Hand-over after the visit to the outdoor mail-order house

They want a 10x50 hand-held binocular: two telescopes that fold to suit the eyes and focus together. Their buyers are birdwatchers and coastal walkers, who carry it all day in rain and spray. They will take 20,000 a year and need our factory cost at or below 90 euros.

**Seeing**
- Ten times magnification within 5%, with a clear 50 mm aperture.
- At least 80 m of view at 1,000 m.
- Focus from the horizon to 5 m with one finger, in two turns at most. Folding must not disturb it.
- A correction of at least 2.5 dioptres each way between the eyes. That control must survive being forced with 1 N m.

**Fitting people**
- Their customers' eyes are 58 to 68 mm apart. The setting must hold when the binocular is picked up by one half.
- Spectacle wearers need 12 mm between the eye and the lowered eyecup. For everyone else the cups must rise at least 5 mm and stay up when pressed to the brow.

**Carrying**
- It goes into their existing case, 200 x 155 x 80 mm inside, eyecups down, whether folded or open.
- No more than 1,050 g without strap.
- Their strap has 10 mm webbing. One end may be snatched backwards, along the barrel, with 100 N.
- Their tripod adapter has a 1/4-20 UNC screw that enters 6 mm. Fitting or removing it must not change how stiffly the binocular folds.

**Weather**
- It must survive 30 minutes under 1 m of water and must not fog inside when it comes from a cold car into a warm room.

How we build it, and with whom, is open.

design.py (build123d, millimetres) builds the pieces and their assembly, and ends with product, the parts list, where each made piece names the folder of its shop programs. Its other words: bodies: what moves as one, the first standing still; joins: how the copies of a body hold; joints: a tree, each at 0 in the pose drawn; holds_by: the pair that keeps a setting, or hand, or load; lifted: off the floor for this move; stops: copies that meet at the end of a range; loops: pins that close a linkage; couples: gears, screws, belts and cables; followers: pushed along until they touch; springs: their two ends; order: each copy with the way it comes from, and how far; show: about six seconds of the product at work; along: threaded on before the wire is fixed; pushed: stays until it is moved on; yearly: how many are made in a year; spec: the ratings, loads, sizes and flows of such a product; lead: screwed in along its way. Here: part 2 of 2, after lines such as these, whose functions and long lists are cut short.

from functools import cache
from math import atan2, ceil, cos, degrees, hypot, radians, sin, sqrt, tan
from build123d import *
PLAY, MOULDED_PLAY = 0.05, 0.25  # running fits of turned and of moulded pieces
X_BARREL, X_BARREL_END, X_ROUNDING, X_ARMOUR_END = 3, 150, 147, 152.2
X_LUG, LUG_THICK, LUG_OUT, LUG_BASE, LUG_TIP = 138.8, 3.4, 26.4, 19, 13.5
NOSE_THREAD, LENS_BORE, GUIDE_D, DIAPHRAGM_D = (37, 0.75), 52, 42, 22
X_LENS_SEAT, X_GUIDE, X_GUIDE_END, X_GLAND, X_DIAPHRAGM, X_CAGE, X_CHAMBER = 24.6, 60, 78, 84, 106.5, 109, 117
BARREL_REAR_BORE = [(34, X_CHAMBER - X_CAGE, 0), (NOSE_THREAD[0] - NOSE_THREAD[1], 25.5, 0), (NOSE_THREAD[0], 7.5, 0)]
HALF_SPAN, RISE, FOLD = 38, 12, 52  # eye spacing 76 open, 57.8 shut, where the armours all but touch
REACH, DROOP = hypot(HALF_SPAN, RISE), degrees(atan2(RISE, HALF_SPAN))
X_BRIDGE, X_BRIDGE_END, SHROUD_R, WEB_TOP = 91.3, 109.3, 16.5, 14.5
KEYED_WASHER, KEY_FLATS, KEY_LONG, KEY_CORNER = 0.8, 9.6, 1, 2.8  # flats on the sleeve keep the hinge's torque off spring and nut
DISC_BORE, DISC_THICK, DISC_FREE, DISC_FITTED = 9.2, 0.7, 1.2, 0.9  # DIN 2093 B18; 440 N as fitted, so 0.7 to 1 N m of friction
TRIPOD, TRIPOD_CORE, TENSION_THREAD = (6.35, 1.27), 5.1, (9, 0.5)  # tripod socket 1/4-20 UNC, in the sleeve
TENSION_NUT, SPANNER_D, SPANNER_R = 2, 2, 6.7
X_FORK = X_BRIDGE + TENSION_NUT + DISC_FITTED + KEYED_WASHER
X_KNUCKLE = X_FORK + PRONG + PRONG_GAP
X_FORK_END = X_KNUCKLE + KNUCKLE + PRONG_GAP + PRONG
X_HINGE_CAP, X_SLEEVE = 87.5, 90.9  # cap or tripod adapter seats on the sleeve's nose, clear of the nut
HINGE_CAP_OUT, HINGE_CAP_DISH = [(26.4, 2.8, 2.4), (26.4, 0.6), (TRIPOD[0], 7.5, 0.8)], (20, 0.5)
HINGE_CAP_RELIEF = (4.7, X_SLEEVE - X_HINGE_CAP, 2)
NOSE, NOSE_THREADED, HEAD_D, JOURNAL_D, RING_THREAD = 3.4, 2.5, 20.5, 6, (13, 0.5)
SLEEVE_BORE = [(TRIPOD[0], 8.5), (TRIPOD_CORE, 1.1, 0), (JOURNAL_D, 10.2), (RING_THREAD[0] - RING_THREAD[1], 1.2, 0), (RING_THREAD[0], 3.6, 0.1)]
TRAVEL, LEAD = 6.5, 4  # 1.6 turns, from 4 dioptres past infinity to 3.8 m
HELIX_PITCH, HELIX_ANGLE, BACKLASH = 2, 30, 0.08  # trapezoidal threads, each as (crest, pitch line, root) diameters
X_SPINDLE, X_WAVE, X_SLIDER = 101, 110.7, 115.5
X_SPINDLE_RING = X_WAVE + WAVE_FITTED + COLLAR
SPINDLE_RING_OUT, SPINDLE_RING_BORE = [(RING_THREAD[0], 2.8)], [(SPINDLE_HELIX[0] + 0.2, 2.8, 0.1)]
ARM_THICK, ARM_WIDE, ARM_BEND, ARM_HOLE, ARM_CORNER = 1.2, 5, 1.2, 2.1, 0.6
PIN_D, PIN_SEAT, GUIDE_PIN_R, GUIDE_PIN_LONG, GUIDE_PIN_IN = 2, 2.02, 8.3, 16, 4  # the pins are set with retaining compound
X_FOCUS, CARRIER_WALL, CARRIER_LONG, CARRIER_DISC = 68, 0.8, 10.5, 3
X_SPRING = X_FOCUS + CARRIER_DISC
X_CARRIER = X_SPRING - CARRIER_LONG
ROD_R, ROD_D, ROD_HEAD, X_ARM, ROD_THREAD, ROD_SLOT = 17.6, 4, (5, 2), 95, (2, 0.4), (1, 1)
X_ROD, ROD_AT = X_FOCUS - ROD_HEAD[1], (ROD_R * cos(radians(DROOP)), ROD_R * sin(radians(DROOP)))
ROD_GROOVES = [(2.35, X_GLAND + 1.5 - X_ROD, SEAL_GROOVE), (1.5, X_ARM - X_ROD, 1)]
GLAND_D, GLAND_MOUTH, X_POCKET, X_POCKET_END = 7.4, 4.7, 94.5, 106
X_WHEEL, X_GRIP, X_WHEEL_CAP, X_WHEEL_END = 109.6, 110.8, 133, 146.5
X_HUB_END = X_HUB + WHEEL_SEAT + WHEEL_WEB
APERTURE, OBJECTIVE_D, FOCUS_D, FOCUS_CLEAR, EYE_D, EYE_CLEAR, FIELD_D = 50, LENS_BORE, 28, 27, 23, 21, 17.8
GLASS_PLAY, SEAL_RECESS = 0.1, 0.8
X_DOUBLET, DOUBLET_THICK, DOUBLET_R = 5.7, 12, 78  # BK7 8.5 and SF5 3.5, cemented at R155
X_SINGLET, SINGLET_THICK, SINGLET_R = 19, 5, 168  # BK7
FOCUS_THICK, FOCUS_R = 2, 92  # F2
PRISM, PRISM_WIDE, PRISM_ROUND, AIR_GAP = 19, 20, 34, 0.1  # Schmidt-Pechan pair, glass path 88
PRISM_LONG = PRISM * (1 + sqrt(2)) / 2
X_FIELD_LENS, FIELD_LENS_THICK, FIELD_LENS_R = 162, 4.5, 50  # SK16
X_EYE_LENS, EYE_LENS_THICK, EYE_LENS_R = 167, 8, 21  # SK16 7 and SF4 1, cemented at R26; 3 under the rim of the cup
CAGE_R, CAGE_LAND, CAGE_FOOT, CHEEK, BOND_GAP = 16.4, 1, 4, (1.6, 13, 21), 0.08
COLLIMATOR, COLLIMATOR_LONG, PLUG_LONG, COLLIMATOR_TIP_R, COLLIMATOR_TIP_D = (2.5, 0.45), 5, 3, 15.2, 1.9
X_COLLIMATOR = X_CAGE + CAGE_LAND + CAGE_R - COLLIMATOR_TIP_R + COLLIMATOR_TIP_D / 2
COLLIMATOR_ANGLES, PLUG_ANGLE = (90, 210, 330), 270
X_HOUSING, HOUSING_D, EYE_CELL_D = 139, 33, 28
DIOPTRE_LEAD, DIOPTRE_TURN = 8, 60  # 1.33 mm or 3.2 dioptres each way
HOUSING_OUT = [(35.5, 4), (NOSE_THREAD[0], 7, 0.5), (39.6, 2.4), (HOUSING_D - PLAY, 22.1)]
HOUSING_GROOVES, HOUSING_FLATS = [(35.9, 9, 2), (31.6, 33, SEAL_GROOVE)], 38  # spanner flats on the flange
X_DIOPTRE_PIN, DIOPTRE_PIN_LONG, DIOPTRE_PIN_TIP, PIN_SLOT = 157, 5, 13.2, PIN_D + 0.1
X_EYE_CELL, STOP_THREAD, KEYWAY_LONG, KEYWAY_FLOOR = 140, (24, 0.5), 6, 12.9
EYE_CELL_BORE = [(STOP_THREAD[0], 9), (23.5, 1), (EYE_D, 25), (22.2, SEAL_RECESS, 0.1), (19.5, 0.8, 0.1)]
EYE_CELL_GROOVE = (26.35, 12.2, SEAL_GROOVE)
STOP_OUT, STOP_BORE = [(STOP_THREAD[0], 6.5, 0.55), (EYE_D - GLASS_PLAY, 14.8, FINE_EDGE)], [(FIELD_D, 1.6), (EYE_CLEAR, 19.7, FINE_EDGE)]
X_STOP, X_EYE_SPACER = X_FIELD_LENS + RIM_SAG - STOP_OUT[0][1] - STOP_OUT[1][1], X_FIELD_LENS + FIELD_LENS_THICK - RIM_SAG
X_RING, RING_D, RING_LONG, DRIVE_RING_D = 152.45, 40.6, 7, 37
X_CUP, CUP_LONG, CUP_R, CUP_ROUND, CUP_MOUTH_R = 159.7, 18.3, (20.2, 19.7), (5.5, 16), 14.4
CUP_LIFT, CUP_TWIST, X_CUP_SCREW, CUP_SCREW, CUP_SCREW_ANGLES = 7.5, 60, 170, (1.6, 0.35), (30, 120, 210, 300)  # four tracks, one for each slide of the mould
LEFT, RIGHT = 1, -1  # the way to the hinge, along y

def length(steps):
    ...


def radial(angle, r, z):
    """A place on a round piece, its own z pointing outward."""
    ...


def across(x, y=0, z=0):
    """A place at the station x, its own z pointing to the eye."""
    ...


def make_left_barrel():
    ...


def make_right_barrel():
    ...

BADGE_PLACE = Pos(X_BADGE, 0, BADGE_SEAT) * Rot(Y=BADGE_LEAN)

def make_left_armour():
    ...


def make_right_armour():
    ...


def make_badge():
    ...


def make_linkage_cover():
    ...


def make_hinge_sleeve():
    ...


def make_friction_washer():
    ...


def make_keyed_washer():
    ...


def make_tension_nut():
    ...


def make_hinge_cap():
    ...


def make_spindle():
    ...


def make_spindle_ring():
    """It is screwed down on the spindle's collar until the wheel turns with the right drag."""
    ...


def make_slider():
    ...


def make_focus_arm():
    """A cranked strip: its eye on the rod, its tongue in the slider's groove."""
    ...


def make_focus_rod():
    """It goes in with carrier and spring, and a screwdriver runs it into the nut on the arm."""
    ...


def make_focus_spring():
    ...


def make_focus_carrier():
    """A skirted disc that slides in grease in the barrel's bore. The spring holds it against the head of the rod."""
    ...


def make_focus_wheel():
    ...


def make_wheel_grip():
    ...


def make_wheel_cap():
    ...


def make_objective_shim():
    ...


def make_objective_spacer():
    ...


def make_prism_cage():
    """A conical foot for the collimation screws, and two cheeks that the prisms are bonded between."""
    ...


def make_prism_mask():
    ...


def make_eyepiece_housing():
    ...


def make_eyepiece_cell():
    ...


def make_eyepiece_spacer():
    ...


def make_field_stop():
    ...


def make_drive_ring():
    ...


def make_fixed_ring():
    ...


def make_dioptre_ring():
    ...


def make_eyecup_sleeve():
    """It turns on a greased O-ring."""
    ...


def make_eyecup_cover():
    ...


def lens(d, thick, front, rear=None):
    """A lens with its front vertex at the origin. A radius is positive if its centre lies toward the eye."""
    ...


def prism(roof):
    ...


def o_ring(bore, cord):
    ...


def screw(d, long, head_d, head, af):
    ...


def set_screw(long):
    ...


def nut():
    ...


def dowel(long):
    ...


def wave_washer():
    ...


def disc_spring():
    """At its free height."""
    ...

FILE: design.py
LEAN, LIE_HEIGHT = 3.16, 30.28
LIE = Pos(0, 0, LIE_HEIGHT) * Rot(Y=LEAN)
SIDES = (LEFT, RIGHT)


def body(side):
    return LIE * Pos(0, -side * HALF_SPAN, 0)


def optic(side, x):
    """A place on an optical axis, its own x toward the other barrel."""
    return body(side) * across(x) * Rot(Z=90 - 90 * side)


def eyepiece(side, x):
    return body(side) * across(x)

def linkage(side, x, r=ROD_R):
    """A place on the line from an optical axis to the hinge, its own x along that line."""
    return optic(side, x) * Rot(Z=side * DROOP) * Pos(r, 0)


def axle(x):
    return LIE * across(x, 0, RISE)


def middle(x, groove):
    return x + groove[1] + groove[2] / 2


if __name__ == "__main__":
    x_prism, x_eye_seat = X_CAGE + CAGE_FOOT, X_EYE_LENS + EYE_LENS_THICK
    both = lambda x, piece, place=eyepiece: [place(side, x) * piece for side in SIDES]
    ring_of = lambda x, angles, r, piece: [eyepiece(side, x) * radial(angle, r, 0) * piece for side in SIDES for angle in angles]
    cover = make_linkage_cover()
    assembly = Compound(children=[
        body(LEFT) * make_left_barrel(),  # Left barrel-1
        body(RIGHT) * make_right_barrel(),  # Right barrel-1
        body(LEFT) * make_left_armour(),  # Left armour-1
        body(RIGHT) * make_right_armour(),  # Right armour-1
        body(RIGHT) * BADGE_PLACE * make_badge(),  # Badge-1
        axle(X_SLEEVE) * make_hinge_sleeve(),  # Hinge sleeve-1
        axle(X_FORK_END) * make_friction_washer(),  # Friction washer-1
        axle(X_FORK - KEYED_WASHER) * make_keyed_washer(),  # Keyed washer-1
        axle(X_FORK - KEYED_WASHER - DISC_FREE) * disc_spring(),  # Disc spring-1
        axle(X_BRIDGE) * make_tension_nut(),  # Tension nut-1
        axle(X_HINGE_CAP) * make_hinge_cap(),  # Hinge cap-1
        axle(X_WAVE) * wave_washer(),  # Wave washer-1
        axle(X_SPINDLE) * make_spindle(),  # Spindle-1
        axle(X_SPINDLE_RING + length(SPINDLE_RING_OUT)) * Rot(X=180) * make_spindle_ring(),  # Spindle ring-1
        axle(X_SLIDER) * make_slider(),  # Slider-1
        axle(X_SLIDER - GUIDE_PIN_IN) * Pos(0, GUIDE_PIN_R) * dowel(GUIDE_PIN_LONG),  # Guide pin-1
        axle(X_WHEEL) * make_focus_wheel(),  # Focus wheel-1
        axle(X_HUB_END) * screw(3, 8, 5.7, 1.65, 2),  # Wheel screw-1
        axle(X_GRIP) * make_wheel_grip(),  # Wheel grip-1
        axle(X_WHEEL_CAP) * make_wheel_cap(),  # Wheel cap-1

        *both(X_ARM, make_focus_arm(), linkage),  # Focus arm
        *both(X_ROD, make_focus_rod(), linkage),  # Focus rod
        *both(middle(X_ROD, ROD_GROOVES[0]), o_ring(2.2, 1), linkage),  # Rod O-ring
        *both(X_ARM + ARM_THICK, nut(), lambda side, x: linkage(side, x) * Rot(Z=30 - side * DROOP)),  # Rod nut
        *both(X_SPRING, make_focus_spring(), linkage),  # Focus spring
        *both(X_CARRIER, make_focus_carrier(), lambda side, x: linkage(side, x, 0)),  # Focus carrier

        *both(X_FOCUS, lens(FOCUS_D, FOCUS_THICK, -FOCUS_R)),  # Focus lens
        *[body(side) * Pos((X_POCKET + X_POCKET_END) / 2, 0, 0) * Rot(Z=90 - 90 * side) * cover for side in SIDES],  # Linkage cover
        *both(X_SINGLET + SINGLET_THICK, make_objective_shim()),  # Objective shim
        *both(X_SINGLET, lens(OBJECTIVE_D, SINGLET_THICK, SINGLET_R)),  # Objective singlet
        *both(X_DOUBLET + DOUBLET_THICK, make_objective_spacer()),  # Objective spacer
        *both(X_DOUBLET, lens(OBJECTIVE_D, DOUBLET_THICK, DOUBLET_R)),  # Objective doublet
        *both(X_CAGE, make_prism_cage()),  # Prism cage
        *both(x_prism, prism(False)),  # Half-penta prism
        *both(x_prism + PRISM_LONG / 2, make_prism_mask(), lambda side, x: eyepiece(side, x) * Pos(0, (PRISM - PRISM_LONG) / 2) * Rot(X=-45)),  # Prism mask
        *both(x_prism + AIR_GAP * sqrt(2), prism(True)),  # Roof prism
        *ring_of(X_COLLIMATOR, COLLIMATOR_ANGLES, COLLIMATOR_TIP_R + COLLIMATOR_LONG, set_screw(COLLIMATOR_LONG)),  # Collimation screw
        *ring_of(X_COLLIMATOR, [PLUG_ANGLE], COLLIMATOR_TIP_R + COLLIMATOR_LONG, set_screw(PLUG_LONG)),  # Nitrogen plug
        *both(X_HOUSING, make_eyepiece_housing()),  # Eyepiece housing
        *both(X_EYE_CELL, make_eyepiece_cell()),  # Eyepiece cell
        *both(middle(X_EYE_CELL, EYE_CELL_GROOVE), o_ring(26, 1)),  # Dioptre O-ring
        *both(x_eye_seat + SEAL_RECESS / 2, o_ring(20, 1)),  # Eye lens O-ring
        *both(X_EYE_LENS, lens(EYE_D, EYE_LENS_THICK, EYE_LENS_R)),  # Eyepiece doublet
        *both(X_EYE_SPACER, make_eyepiece_spacer()),  # Eyepiece spacer
        *both(X_FIELD_LENS, lens(EYE_D, FIELD_LENS_THICK, FIELD_LENS_R, -FIELD_LENS_R)),  # Eyepiece singlet
        *both(X_STOP, make_field_stop()),  # Field stop
        *both(X_RING, make_drive_ring()),  # Drive ring
        eyepiece(LEFT, X_RING) * make_fixed_ring(),  # Fixed ring-1
        eyepiece(RIGHT, X_RING) * make_dioptre_ring(),  # Dioptre ring-1
        *ring_of(X_DIOPTRE_PIN, [0], DIOPTRE_PIN_TIP, dowel(DIOPTRE_PIN_LONG)),  # Dioptre pin
        *both(middle(X_HOUSING, HOUSING_GROOVES[1]), o_ring(31.5, 1)),  # Eyecup O-ring
        *both(X_CUP, make_eyecup_sleeve()),  # Eyecup sleeve
        *ring_of(X_CUP_SCREW, CUP_SCREW_ANGLES, (HOUSING_D - PLAY) / 2, screw(CUP_SCREW[0], 2, 3, 1.6, 1.5)),  # Guide screw
        *both(X_CUP, make_eyecup_cover()),  # Eyecup cover
    ])


def point(place):
    return tuple(place.position)


def way(x, y, z):
    return point(Rot(Y=LEAN) * Pos(x, y, z))


def made(name, material, finish, *threads):
    """A made piece; each thread is (male, (diameter, pitch), from, to) along its own z, or along x in a barrel."""
    entry = {"folder": name.lower().replace(" ", "_"), "material": material, "finish": finish}
    axis = (lambda h: (h, 0, 0)) if "barrel" in name else (lambda h: (0, 0, h))
    if "barrel" in name:
        entry["inside"] = "matt black paint"
    if threads:
        entry["threads"] = [{"male": male, "d": d, "pitch": pitch, "from": axis(a), "to": axis(b)} for male, (d, pitch), a, b in threads]
    return {name: entry}


def glass(name, finish="clear"):
    return {"bought": name, "material": "glass", "finish": finish}


def spring(name):
    return {"bought": name, "material": "stainless spring steel 301", "finish": "stainless steel", "flexible": True}


def stainless(name, grade=304):
    return {"bought": name, "material": f"stainless steel {grade}", "finish": "stainless steel"}


def of(side, *names):
    """The copies on one side: the left ones come first."""
    return [f"{name}-{1 if side == LEFT else 2}" for name in names]


def screws(side, name):
    count = len(CUP_SCREW_ANGLES if name == "Guide screw" else COLLIMATOR_ANGLES)
    return [f"{name}-{k + 1 + (0 if side == LEFT else count)}" for k in range(count)]


def put(copy, start=None, travel=None):
    return {"put": [copy], "from": way(*start), "travel": travel} if start else {"put": [copy]}


def path(copy, *moves):
    return {"put": [copy], "path": [way(*move) for move in moves]}


FRONT, REAR, UP, DOWN = (-1, 0, 0), (1, 0, 0), (0, 0, 1), (0, 0, -1)
AXIS = way(*REAR)
NAME, RINGS = {LEFT: "Left", RIGHT: "Right"}, {LEFT: "Fixed ring-1", RIGHT: "Dioptre ring-1"}
outward = lambda angle: (0, cos(radians(angle)), sin(radians(angle)))


def side_joins(side):
    c, barrel_copy = lambda name: of(side, name)[0], f"{NAME[side]} barrel-1"
    bonded = [(c("Focus lens"), c("Focus carrier")), (c("Half-penta prism"), c("Prism cage")), (c("Roof prism"), c("Prism cage")), (c("Prism mask"), c("Half-penta prism")),
              (c("Prism cage"), barrel_copy), (c("Objective doublet"), barrel_copy), (f"{NAME[side]} armour-1", barrel_copy), (c("Linkage cover"), barrel_copy), (c("Dioptre pin"), c("Drive ring")), (RINGS[side], c("Drive ring"))]
    sealed = [(copy, barrel_copy) for copy in of(side, "Eyepiece housing", "Nitrogen plug") + screws(side, "Collimation screw")]
    locked = [(c("Field stop"), c("Eyepiece cell")),
              (c("Rod nut"), c("Focus rod")), (c("Focus carrier"), c("Focus rod")), *((copy, c("Eyepiece housing")) for copy in screws(side, "Guide screw"))]
    return [*([*pair, "glue"] for pair in bonded + sealed + locked), [c("Rod nut"), c("Focus arm"), "weld"],
            [c("Eyecup cover"), c("Eyecup sleeve"), "press"]]  # stretched on, and keyed by its four bosses


def group(side, name, start, travel, *steps):
    """The steps that build a group aside and then put it in."""
    tag = f"{NAME[side].lower()} {name}"
    return {"group": tag, "steps": list(steps)}, put(f"@{tag}", start, travel)


def optics_order(side):
    c = lambda name: of(side, name)[0]
    row = lambda start, travel, *names: [put(c(name), start, travel) for name in names]
    cell, cell_in = group(side, "cell", FRONT, 45, put(c("Eyepiece cell")), *row(REAR, 30, "Dioptre O-ring"),
                          *row(FRONT, 40, "Eye lens O-ring", "Eyepiece doublet", "Eyepiece spacer", "Eyepiece singlet", "Field stop"))
    return [
        *group(side, "arm", DOWN, 40, put(c("Focus arm")), *row(REAR, 4, "Rod nut")),
        *group(side, "carrier", FRONT, 110, put(c("Focus carrier")), *row(FRONT, 40, "Focus lens", "Focus rod"), *row(REAR, 30, "Rod O-ring", "Focus spring")),
        put(c("Linkage cover"), DOWN, 30),
        *row(FRONT, 35, "Objective shim", "Objective singlet", "Objective spacer", "Objective doublet"),
        *group(side, "prisms", REAR, 50, put(c("Prism cage")), *row(REAR, 30, "Half-penta prism", "Prism mask", "Roof prism")),
        *(put(copy, outward(angle), 8) for copy, angle in zip(screws(side, "Collimation screw"), COLLIMATOR_ANGLES)), cell,
        *group(side, "eyepiece", REAR, 20, put(c("Eyepiece housing")), {**cell_in, "lead": DIOPTRE_LEAD, "at": point(eyepiece(side, X_EYE_CELL))},
               *row(REAR, 30, "Drive ring"), *row(outward(0), 12, "Dioptre pin")),
    ]


def cover_order(side):
    """What goes on once both barrels are focused and collimated."""
    c = lambda name: of(side, name)[0]
    return [
        put(c("Nitrogen plug"), DOWN, 8), put(f"{NAME[side]} armour-1", FRONT, 160),  # stretched over the barrel, its seam spread round the bridge
        put(RINGS[side], REAR, 30), put(c("Eyecup O-ring"), REAR, 8), put(c("Eyecup sleeve"), REAR, 25),
        *(put(copy, outward(angle), 8) for copy, angle in zip(screws(side, "Guide screw"), CUP_SCREW_ANGLES)), put(c("Eyecup cover"), REAR, 25),
    ]


OBJECTIVE = ("Objective shim", "Objective singlet", "Objective spacer", "Objective doublet")
PRISMS = ("Prism cage", "Half-penta prism", "Prism mask", "Roof prism")
EYE_CELL = ("Eyepiece cell", "Dioptre O-ring", "Eye lens O-ring", "Eyepiece doublet", "Eyepiece spacer", "Eyepiece singlet", "Field stop")
FOCUS = ("Focus arm", "Focus rod", "Rod O-ring", "Rod nut", "Focus carrier", "Focus lens")
ALU, BRASS, RUBBER = "aluminium 6061-T6", "brass C360", "rubber EPDM"
BLACK, GLOSS, MATT, PLASTIC = "#1c1c1e anodised aluminium", "#2a2a2e paint", "#3e3e43 rubber", "#2a2a2e plastic"
BARREL_THREADS = ((False, NOSE_THREAD, X_BARREL_END - BARREL_REAR_BORE[2][1], X_BARREL_END),)
FULL_TURN = 360 * TRAVEL / LEAD

product = {
    "name": "10x50 roof-prism binocular",
    "yearly": 20000,
    "pieces": {
        **made("Left barrel", "aluminium A380", GLOSS, *BARREL_THREADS), **made("Right barrel", "aluminium A380", GLOSS, *BARREL_THREADS),
        **made("Left armour", RUBBER, MATT), **made("Right armour", RUBBER, MATT),
        **made("Badge", "aluminium 5052-H32", "#8a8886 anodised aluminium"),
        **made("Hinge sleeve", BRASS, "brass", (True, TENSION_THREAD, 0, NOSE_THREADED), (False, TRIPOD, 0, SLEEVE_BORE[0][1]), (False, RING_THREAD, length(SLEEVE_BORE[:-1]), length(SLEEVE_BORE))),
        **made("Friction washer", "phosphor bronze", "bronze"), **made("Keyed washer", "phosphor bronze", "bronze"),
        **made("Tension nut", BRASS, "brass", (False, TENSION_THREAD, 0, TENSION_NUT)),
        **made("Hinge cap", ALU, BLACK, (True, TRIPOD, HINGE_CAP_RELIEF[1], length(HINGE_CAP_OUT))),
        **made("Spindle", BRASS, "brass"), **made("Spindle ring", BRASS, "brass", (True, RING_THREAD, 0, length(SPINDLE_RING_OUT))),
        **made("Slider", BRASS, "brass"),
        **made("Focus wheel", "ABS", PLASTIC), **made("Wheel grip", RUBBER, MATT), **made("Wheel cap", "ABS", PLASTIC),
        **made("Focus arm", "stainless steel 304", "stainless steel"), **made("Focus rod", BRASS, "blackened brass"), **made("Focus spring", "spring steel", "blackened steel"),
        **made("Focus carrier", ALU, BLACK), **made("Linkage cover", "ABS", PLASTIC),
        **made("Objective shim", "aluminium 5052-H32", BLACK), **made("Objective spacer", ALU, BLACK),
        **made("Prism cage", "PBT-GF30", "black plastic"), **made("Prism mask", "steel DC01", "blackened steel"),
        **made("Eyepiece housing", ALU, BLACK, (True, NOSE_THREAD, HOUSING_OUT[0][1], HOUSING_GROOVES[0][1])),
        **made("Eyepiece cell", ALU, BLACK, (False, STOP_THREAD, 0, EYE_CELL_BORE[0][1])),
        **made("Eyepiece spacer", ALU, BLACK), **made("Field stop", ALU, BLACK, (True, STOP_THREAD, 0, STOP_OUT[0][1])),
        **made("Drive ring", ALU, BLACK), **made("Fixed ring", ALU, BLACK), **made("Dioptre ring", ALU, BLACK),
        **made("Eyecup sleeve", "acetal (POM)", "black plastic"), **made("Eyecup cover", RUBBER, MATT),
        "Objective doublet": glass("cemented achromat 52 mm, f 177, bevelled, multi-coated", "#b8481f glass"),
        "Objective singlet": glass("plano-convex lens 52 mm, f 325, multi-coated", "#b8481f glass"),
        "Focus lens": glass("plano-concave lens 28 mm, f -148, multi-coated"),
        "Half-penta prism": glass("half-penta prism 19 mm, BaK-4, mirror-coated"),
        "Roof prism": glass("Schmidt roof prism 19 mm, BaK-4, phase-coated"),
        "Eyepiece singlet": glass("biconvex lens 23 mm, f 41, multi-coated"),
        "Eyepiece doublet": glass("cemented achromat 23 mm, f 40, multi-coated"),
        "Wave washer": spring("stainless wave spring washer 7 x 11.8 x 0.2, free height 0.8, 35 N at 0.6"),
        "Disc spring": spring("stainless disc spring DIN 2093 B18, 18 x 9.2 x 0.7, free height 1.2"),
        **{name: stainless(f"hardened stainless dowel pin ISO 8734 {PIN_D} x {long}", 420) for name, long in (("Guide pin", GUIDE_PIN_LONG), ("Dioptre pin", DIOPTRE_PIN_LONG))},
        **{name: stainless(size) for name, size in {
            "Wheel screw": "ISO7380 M3x8", "Rod nut": "ISO4032 M2", "Guide screw": "ISO4762 M1.6x2", "Collimation screw": "ISO4026 M2.5x5", "Nitrogen plug": "ISO4026 M2.5x3"}.items()},
        **{name: {"bought": size} for name, size in {
            "Rod O-ring": "ORING 2.2x1", "Dioptre O-ring": "ORING 26x1",
            "Eye lens O-ring": "ORING 20x1", "Eyecup O-ring": "ORING 31.5x1"}.items()},
    },
    "bodies": {
        "right half": ["Right barrel-1"],
        "left half": ["Left barrel-1", "Left armour-1", "Fixed ring-1", *screws(LEFT, "Collimation screw"), *screws(LEFT, "Guide screw"),
                      *of(LEFT, *OBJECTIVE, *PRISMS, *EYE_CELL, "Focus spring", "Linkage cover", "Nitrogen plug", "Eyepiece housing", "Drive ring", "Dioptre pin", "Eyecup O-ring")],
        "wheel": ["Spindle-1", "Focus wheel-1", "Wheel screw-1", "Wheel grip-1", "Wheel cap-1"],
        "slider": ["Slider-1"],
        "left lens": of(LEFT, *FOCUS), "right lens": of(RIGHT, *FOCUS),
        "left eyecup": of(LEFT, "Eyecup sleeve", "Eyecup cover"), "right eyecup": of(RIGHT, "Eyecup sleeve", "Eyecup cover"),
        "dioptre ring": ["Drive ring-2", "Dioptre ring-1", "Dioptre pin-2"], "dioptre cell": of(RIGHT, *EYE_CELL),
    },
    "joins": [
        ["Hinge sleeve-1", "Right barrel-1", "press"], ["Guide pin-1", "Hinge sleeve-1", "glue"],
        ["Tension nut-1", "Hinge sleeve-1", "glue"], ["Spindle ring-1", "Hinge sleeve-1", "glue"], ["Wheel screw-1", "Spindle-1", "glue"],  # locking lacquer on the threads, which a tool can undo
        ["Wheel grip-1", "Focus wheel-1", "glue"], ["Wheel cap-1", "Focus wheel-1", "glue"], ["Badge-1", "Right armour-1", "glue"],
        ["Drive ring-1", "Eyepiece housing-1", "glue"],  # the left eyepiece is set at the factory
        *side_joins(LEFT), *side_joins(RIGHT),
    ],
    "joints": [
        {"name": "fold", "type": "hinge", "on": "right half", "moves": "left half", "at": point(axle(X_KNUCKLE)), "axis": AXIS, "range": [0, FOLD], "lifted": True, "holds_by": ["Friction washer-1", "Left barrel-1"]},
        {"name": "focus", "type": "hinge", "on": "right half", "moves": "wheel", "at": point(axle(X_WAVE)), "axis": way(*FRONT), "range": [0, FULL_TURN], "holds_by": ["Wave washer-1", "Spindle-1"]},
        {"name": "slider", "type": "slide", "on": "right half", "moves": "slider", "at": point(axle(X_SLIDER)), "axis": AXIS, "range": [0, TRAVEL]},
        *({"name": f"{NAME[side].lower()} lens", "type": "slide", "on": f"{NAME[side].lower()} half", "moves": f"{NAME[side].lower()} lens", "at": point(linkage(side, X_GLAND)), "axis": AXIS, "range": [-PLAY, TRAVEL + PLAY]} for side in SIDES),
        *({"name": f"{NAME[side].lower()} eyecup", "type": "screw", "on": f"{NAME[side].lower()} half", "moves": f"{NAME[side].lower()} eyecup", "at": point(eyepiece(side, X_CUP_SCREW)), "axis": AXIS,
           "pitch": CUP_LIFT * 360 / CUP_TWIST, "range": [0, CUP_TWIST], "holds_by": of(side, "Eyecup O-ring", "Eyecup sleeve")} for side in SIDES),
        {"name": "dioptre", "type": "hinge", "on": "right half", "moves": "dioptre ring", "at": point(eyepiece(RIGHT, X_DIOPTRE_PIN)), "axis": AXIS, "range": [-DIOPTRE_TURN, DIOPTRE_TURN]},
        {"name": "dioptre cell", "type": "screw", "on": "right half", "moves": "dioptre cell", "at": point(eyepiece(RIGHT, X_EYE_CELL)), "axis": AXIS, "pitch": DIOPTRE_LEAD,
         "range": [-DIOPTRE_TURN, DIOPTRE_TURN], "holds_by": ["Dioptre O-ring-2", "Eyepiece housing-2"]},
    ],
    "stops": [
        *({"joint": "fold", "at": at, "between": ["Left barrel-1", "Right barrel-1"]} for at in (0, FOLD)),
        {"joint": "focus", "at": 0, "between": ["Slider-1", "Hinge sleeve-1"]}, {"joint": "focus", "at": FULL_TURN, "between": ["Slider-1", "Focus wheel-1"]},
        *({"joint": "dioptre", "at": at, "between": ["Dioptre pin-2", "Eyepiece housing-2"]} for at in (-DIOPTRE_TURN, DIOPTRE_TURN)),
        *({"joint": f"{NAME[side].lower()} eyecup", "at": at, "between": [*of(side, "Eyecup sleeve"), screws(side, "Guide screw")[0]]} for side in SIDES for at in (0, CUP_TWIST)),
    ],
    "couples": [{"follows": "slider", "drive": "focus", "ratio": LEAD / 360, "starts": LEAD // HELIX_PITCH, "between": ["Slider-1", "Spindle-1"]}],
    "followers": [{"joint": f"{NAME[side].lower()} lens", "between": [*of(side, "Focus arm"), "Slider-1"], "pushed": True} for side in SIDES],
    "springs": [{"copy": of(side, "Focus spring")[0], "from": [f"{NAME[side].lower()} lens", point(linkage(side, X_SPRING))], "to": [f"{NAME[side].lower()} half", point(linkage(side, X_GLAND))]} for side in SIDES],
    "loops": [{"between": ["dioptre cell", "dioptre ring"], "type": "slot", "along": AXIS, "axis": way(0, 1, 0), "at": point(eyepiece(RIGHT, X_DIOPTRE_PIN) * Pos(DIOPTRE_PIN_TIP, 0))}],

    "order": [
        put("Right barrel-1"), put("Left barrel-1", (0, -1, 0), 40), put("Friction washer-1", REAR, 65), put("Hinge sleeve-1", REAR, 65),
        *(path(copy, (-8, 0, 0), (0, 0, 40)) for copy in ("Keyed washer-1", "Disc spring-1", "Tension nut-1")),
        *(put(copy, REAR, 65) for copy in ("Wave washer-1", "Spindle-1", "Spindle ring-1")),
        {**put("Slider-1", REAR, 22), "lead": LEAD, "at": point(axle(X_SLIDER))}, put("Guide pin-1", REAR, 65),
        *optics_order(LEFT), *optics_order(RIGHT), *(put(copy, REAR, 75) for copy in ("Focus wheel-1", "Wheel screw-1")),
        *cover_order(LEFT), *cover_order(RIGHT), put("Badge-1", UP, 10),
        *(put(copy, REAR, 75) for copy in ("Wheel grip-1", "Wheel cap-1")), path("Hinge cap-1", (-10, 0, 0), (0, 0, 40)),
    ],
    "spec": {
        "size": [178, 134, 58], "grams": 888, "ip": 67, "mates": [["Hinge sleeve-1", "1/4-20"]],
        "work": [{"drive": "focus", "by": "finger", "out": "left lens", "travel": TRAVEL, "newtons": 4}],
        "loads": [{"joint": "fold", "newton_metres": 5}, {"joint": "focus", "newton_metres": 0.5}, {"joint": "dioptre", "newton_metres": 1},
                  *({"on": f"{NAME[side]} barrel-1", "newtons": 100, "way": AXIS, "at": point(body(side) * Pos(X_LUG, -side * (LUG_OUT - 1), 0))} for side in SIDES)],
    },
    "show": [
        {"move": {"fold": 30}, "seconds": 1.2}, {"move": {"left eyecup": CUP_TWIST, "right eyecup": CUP_TWIST}, "seconds": 1},
        {"move": {"focus": FULL_TURN}, "seconds": 1.8}, {"move": {"dioptre": 45}, "seconds": 0.7},
        {"move": {"fold": 0, "focus": 0, "dioptre": 0, "left eyecup": 0, "right eyecup": 0}, "seconds": 1.5},
    ],
}
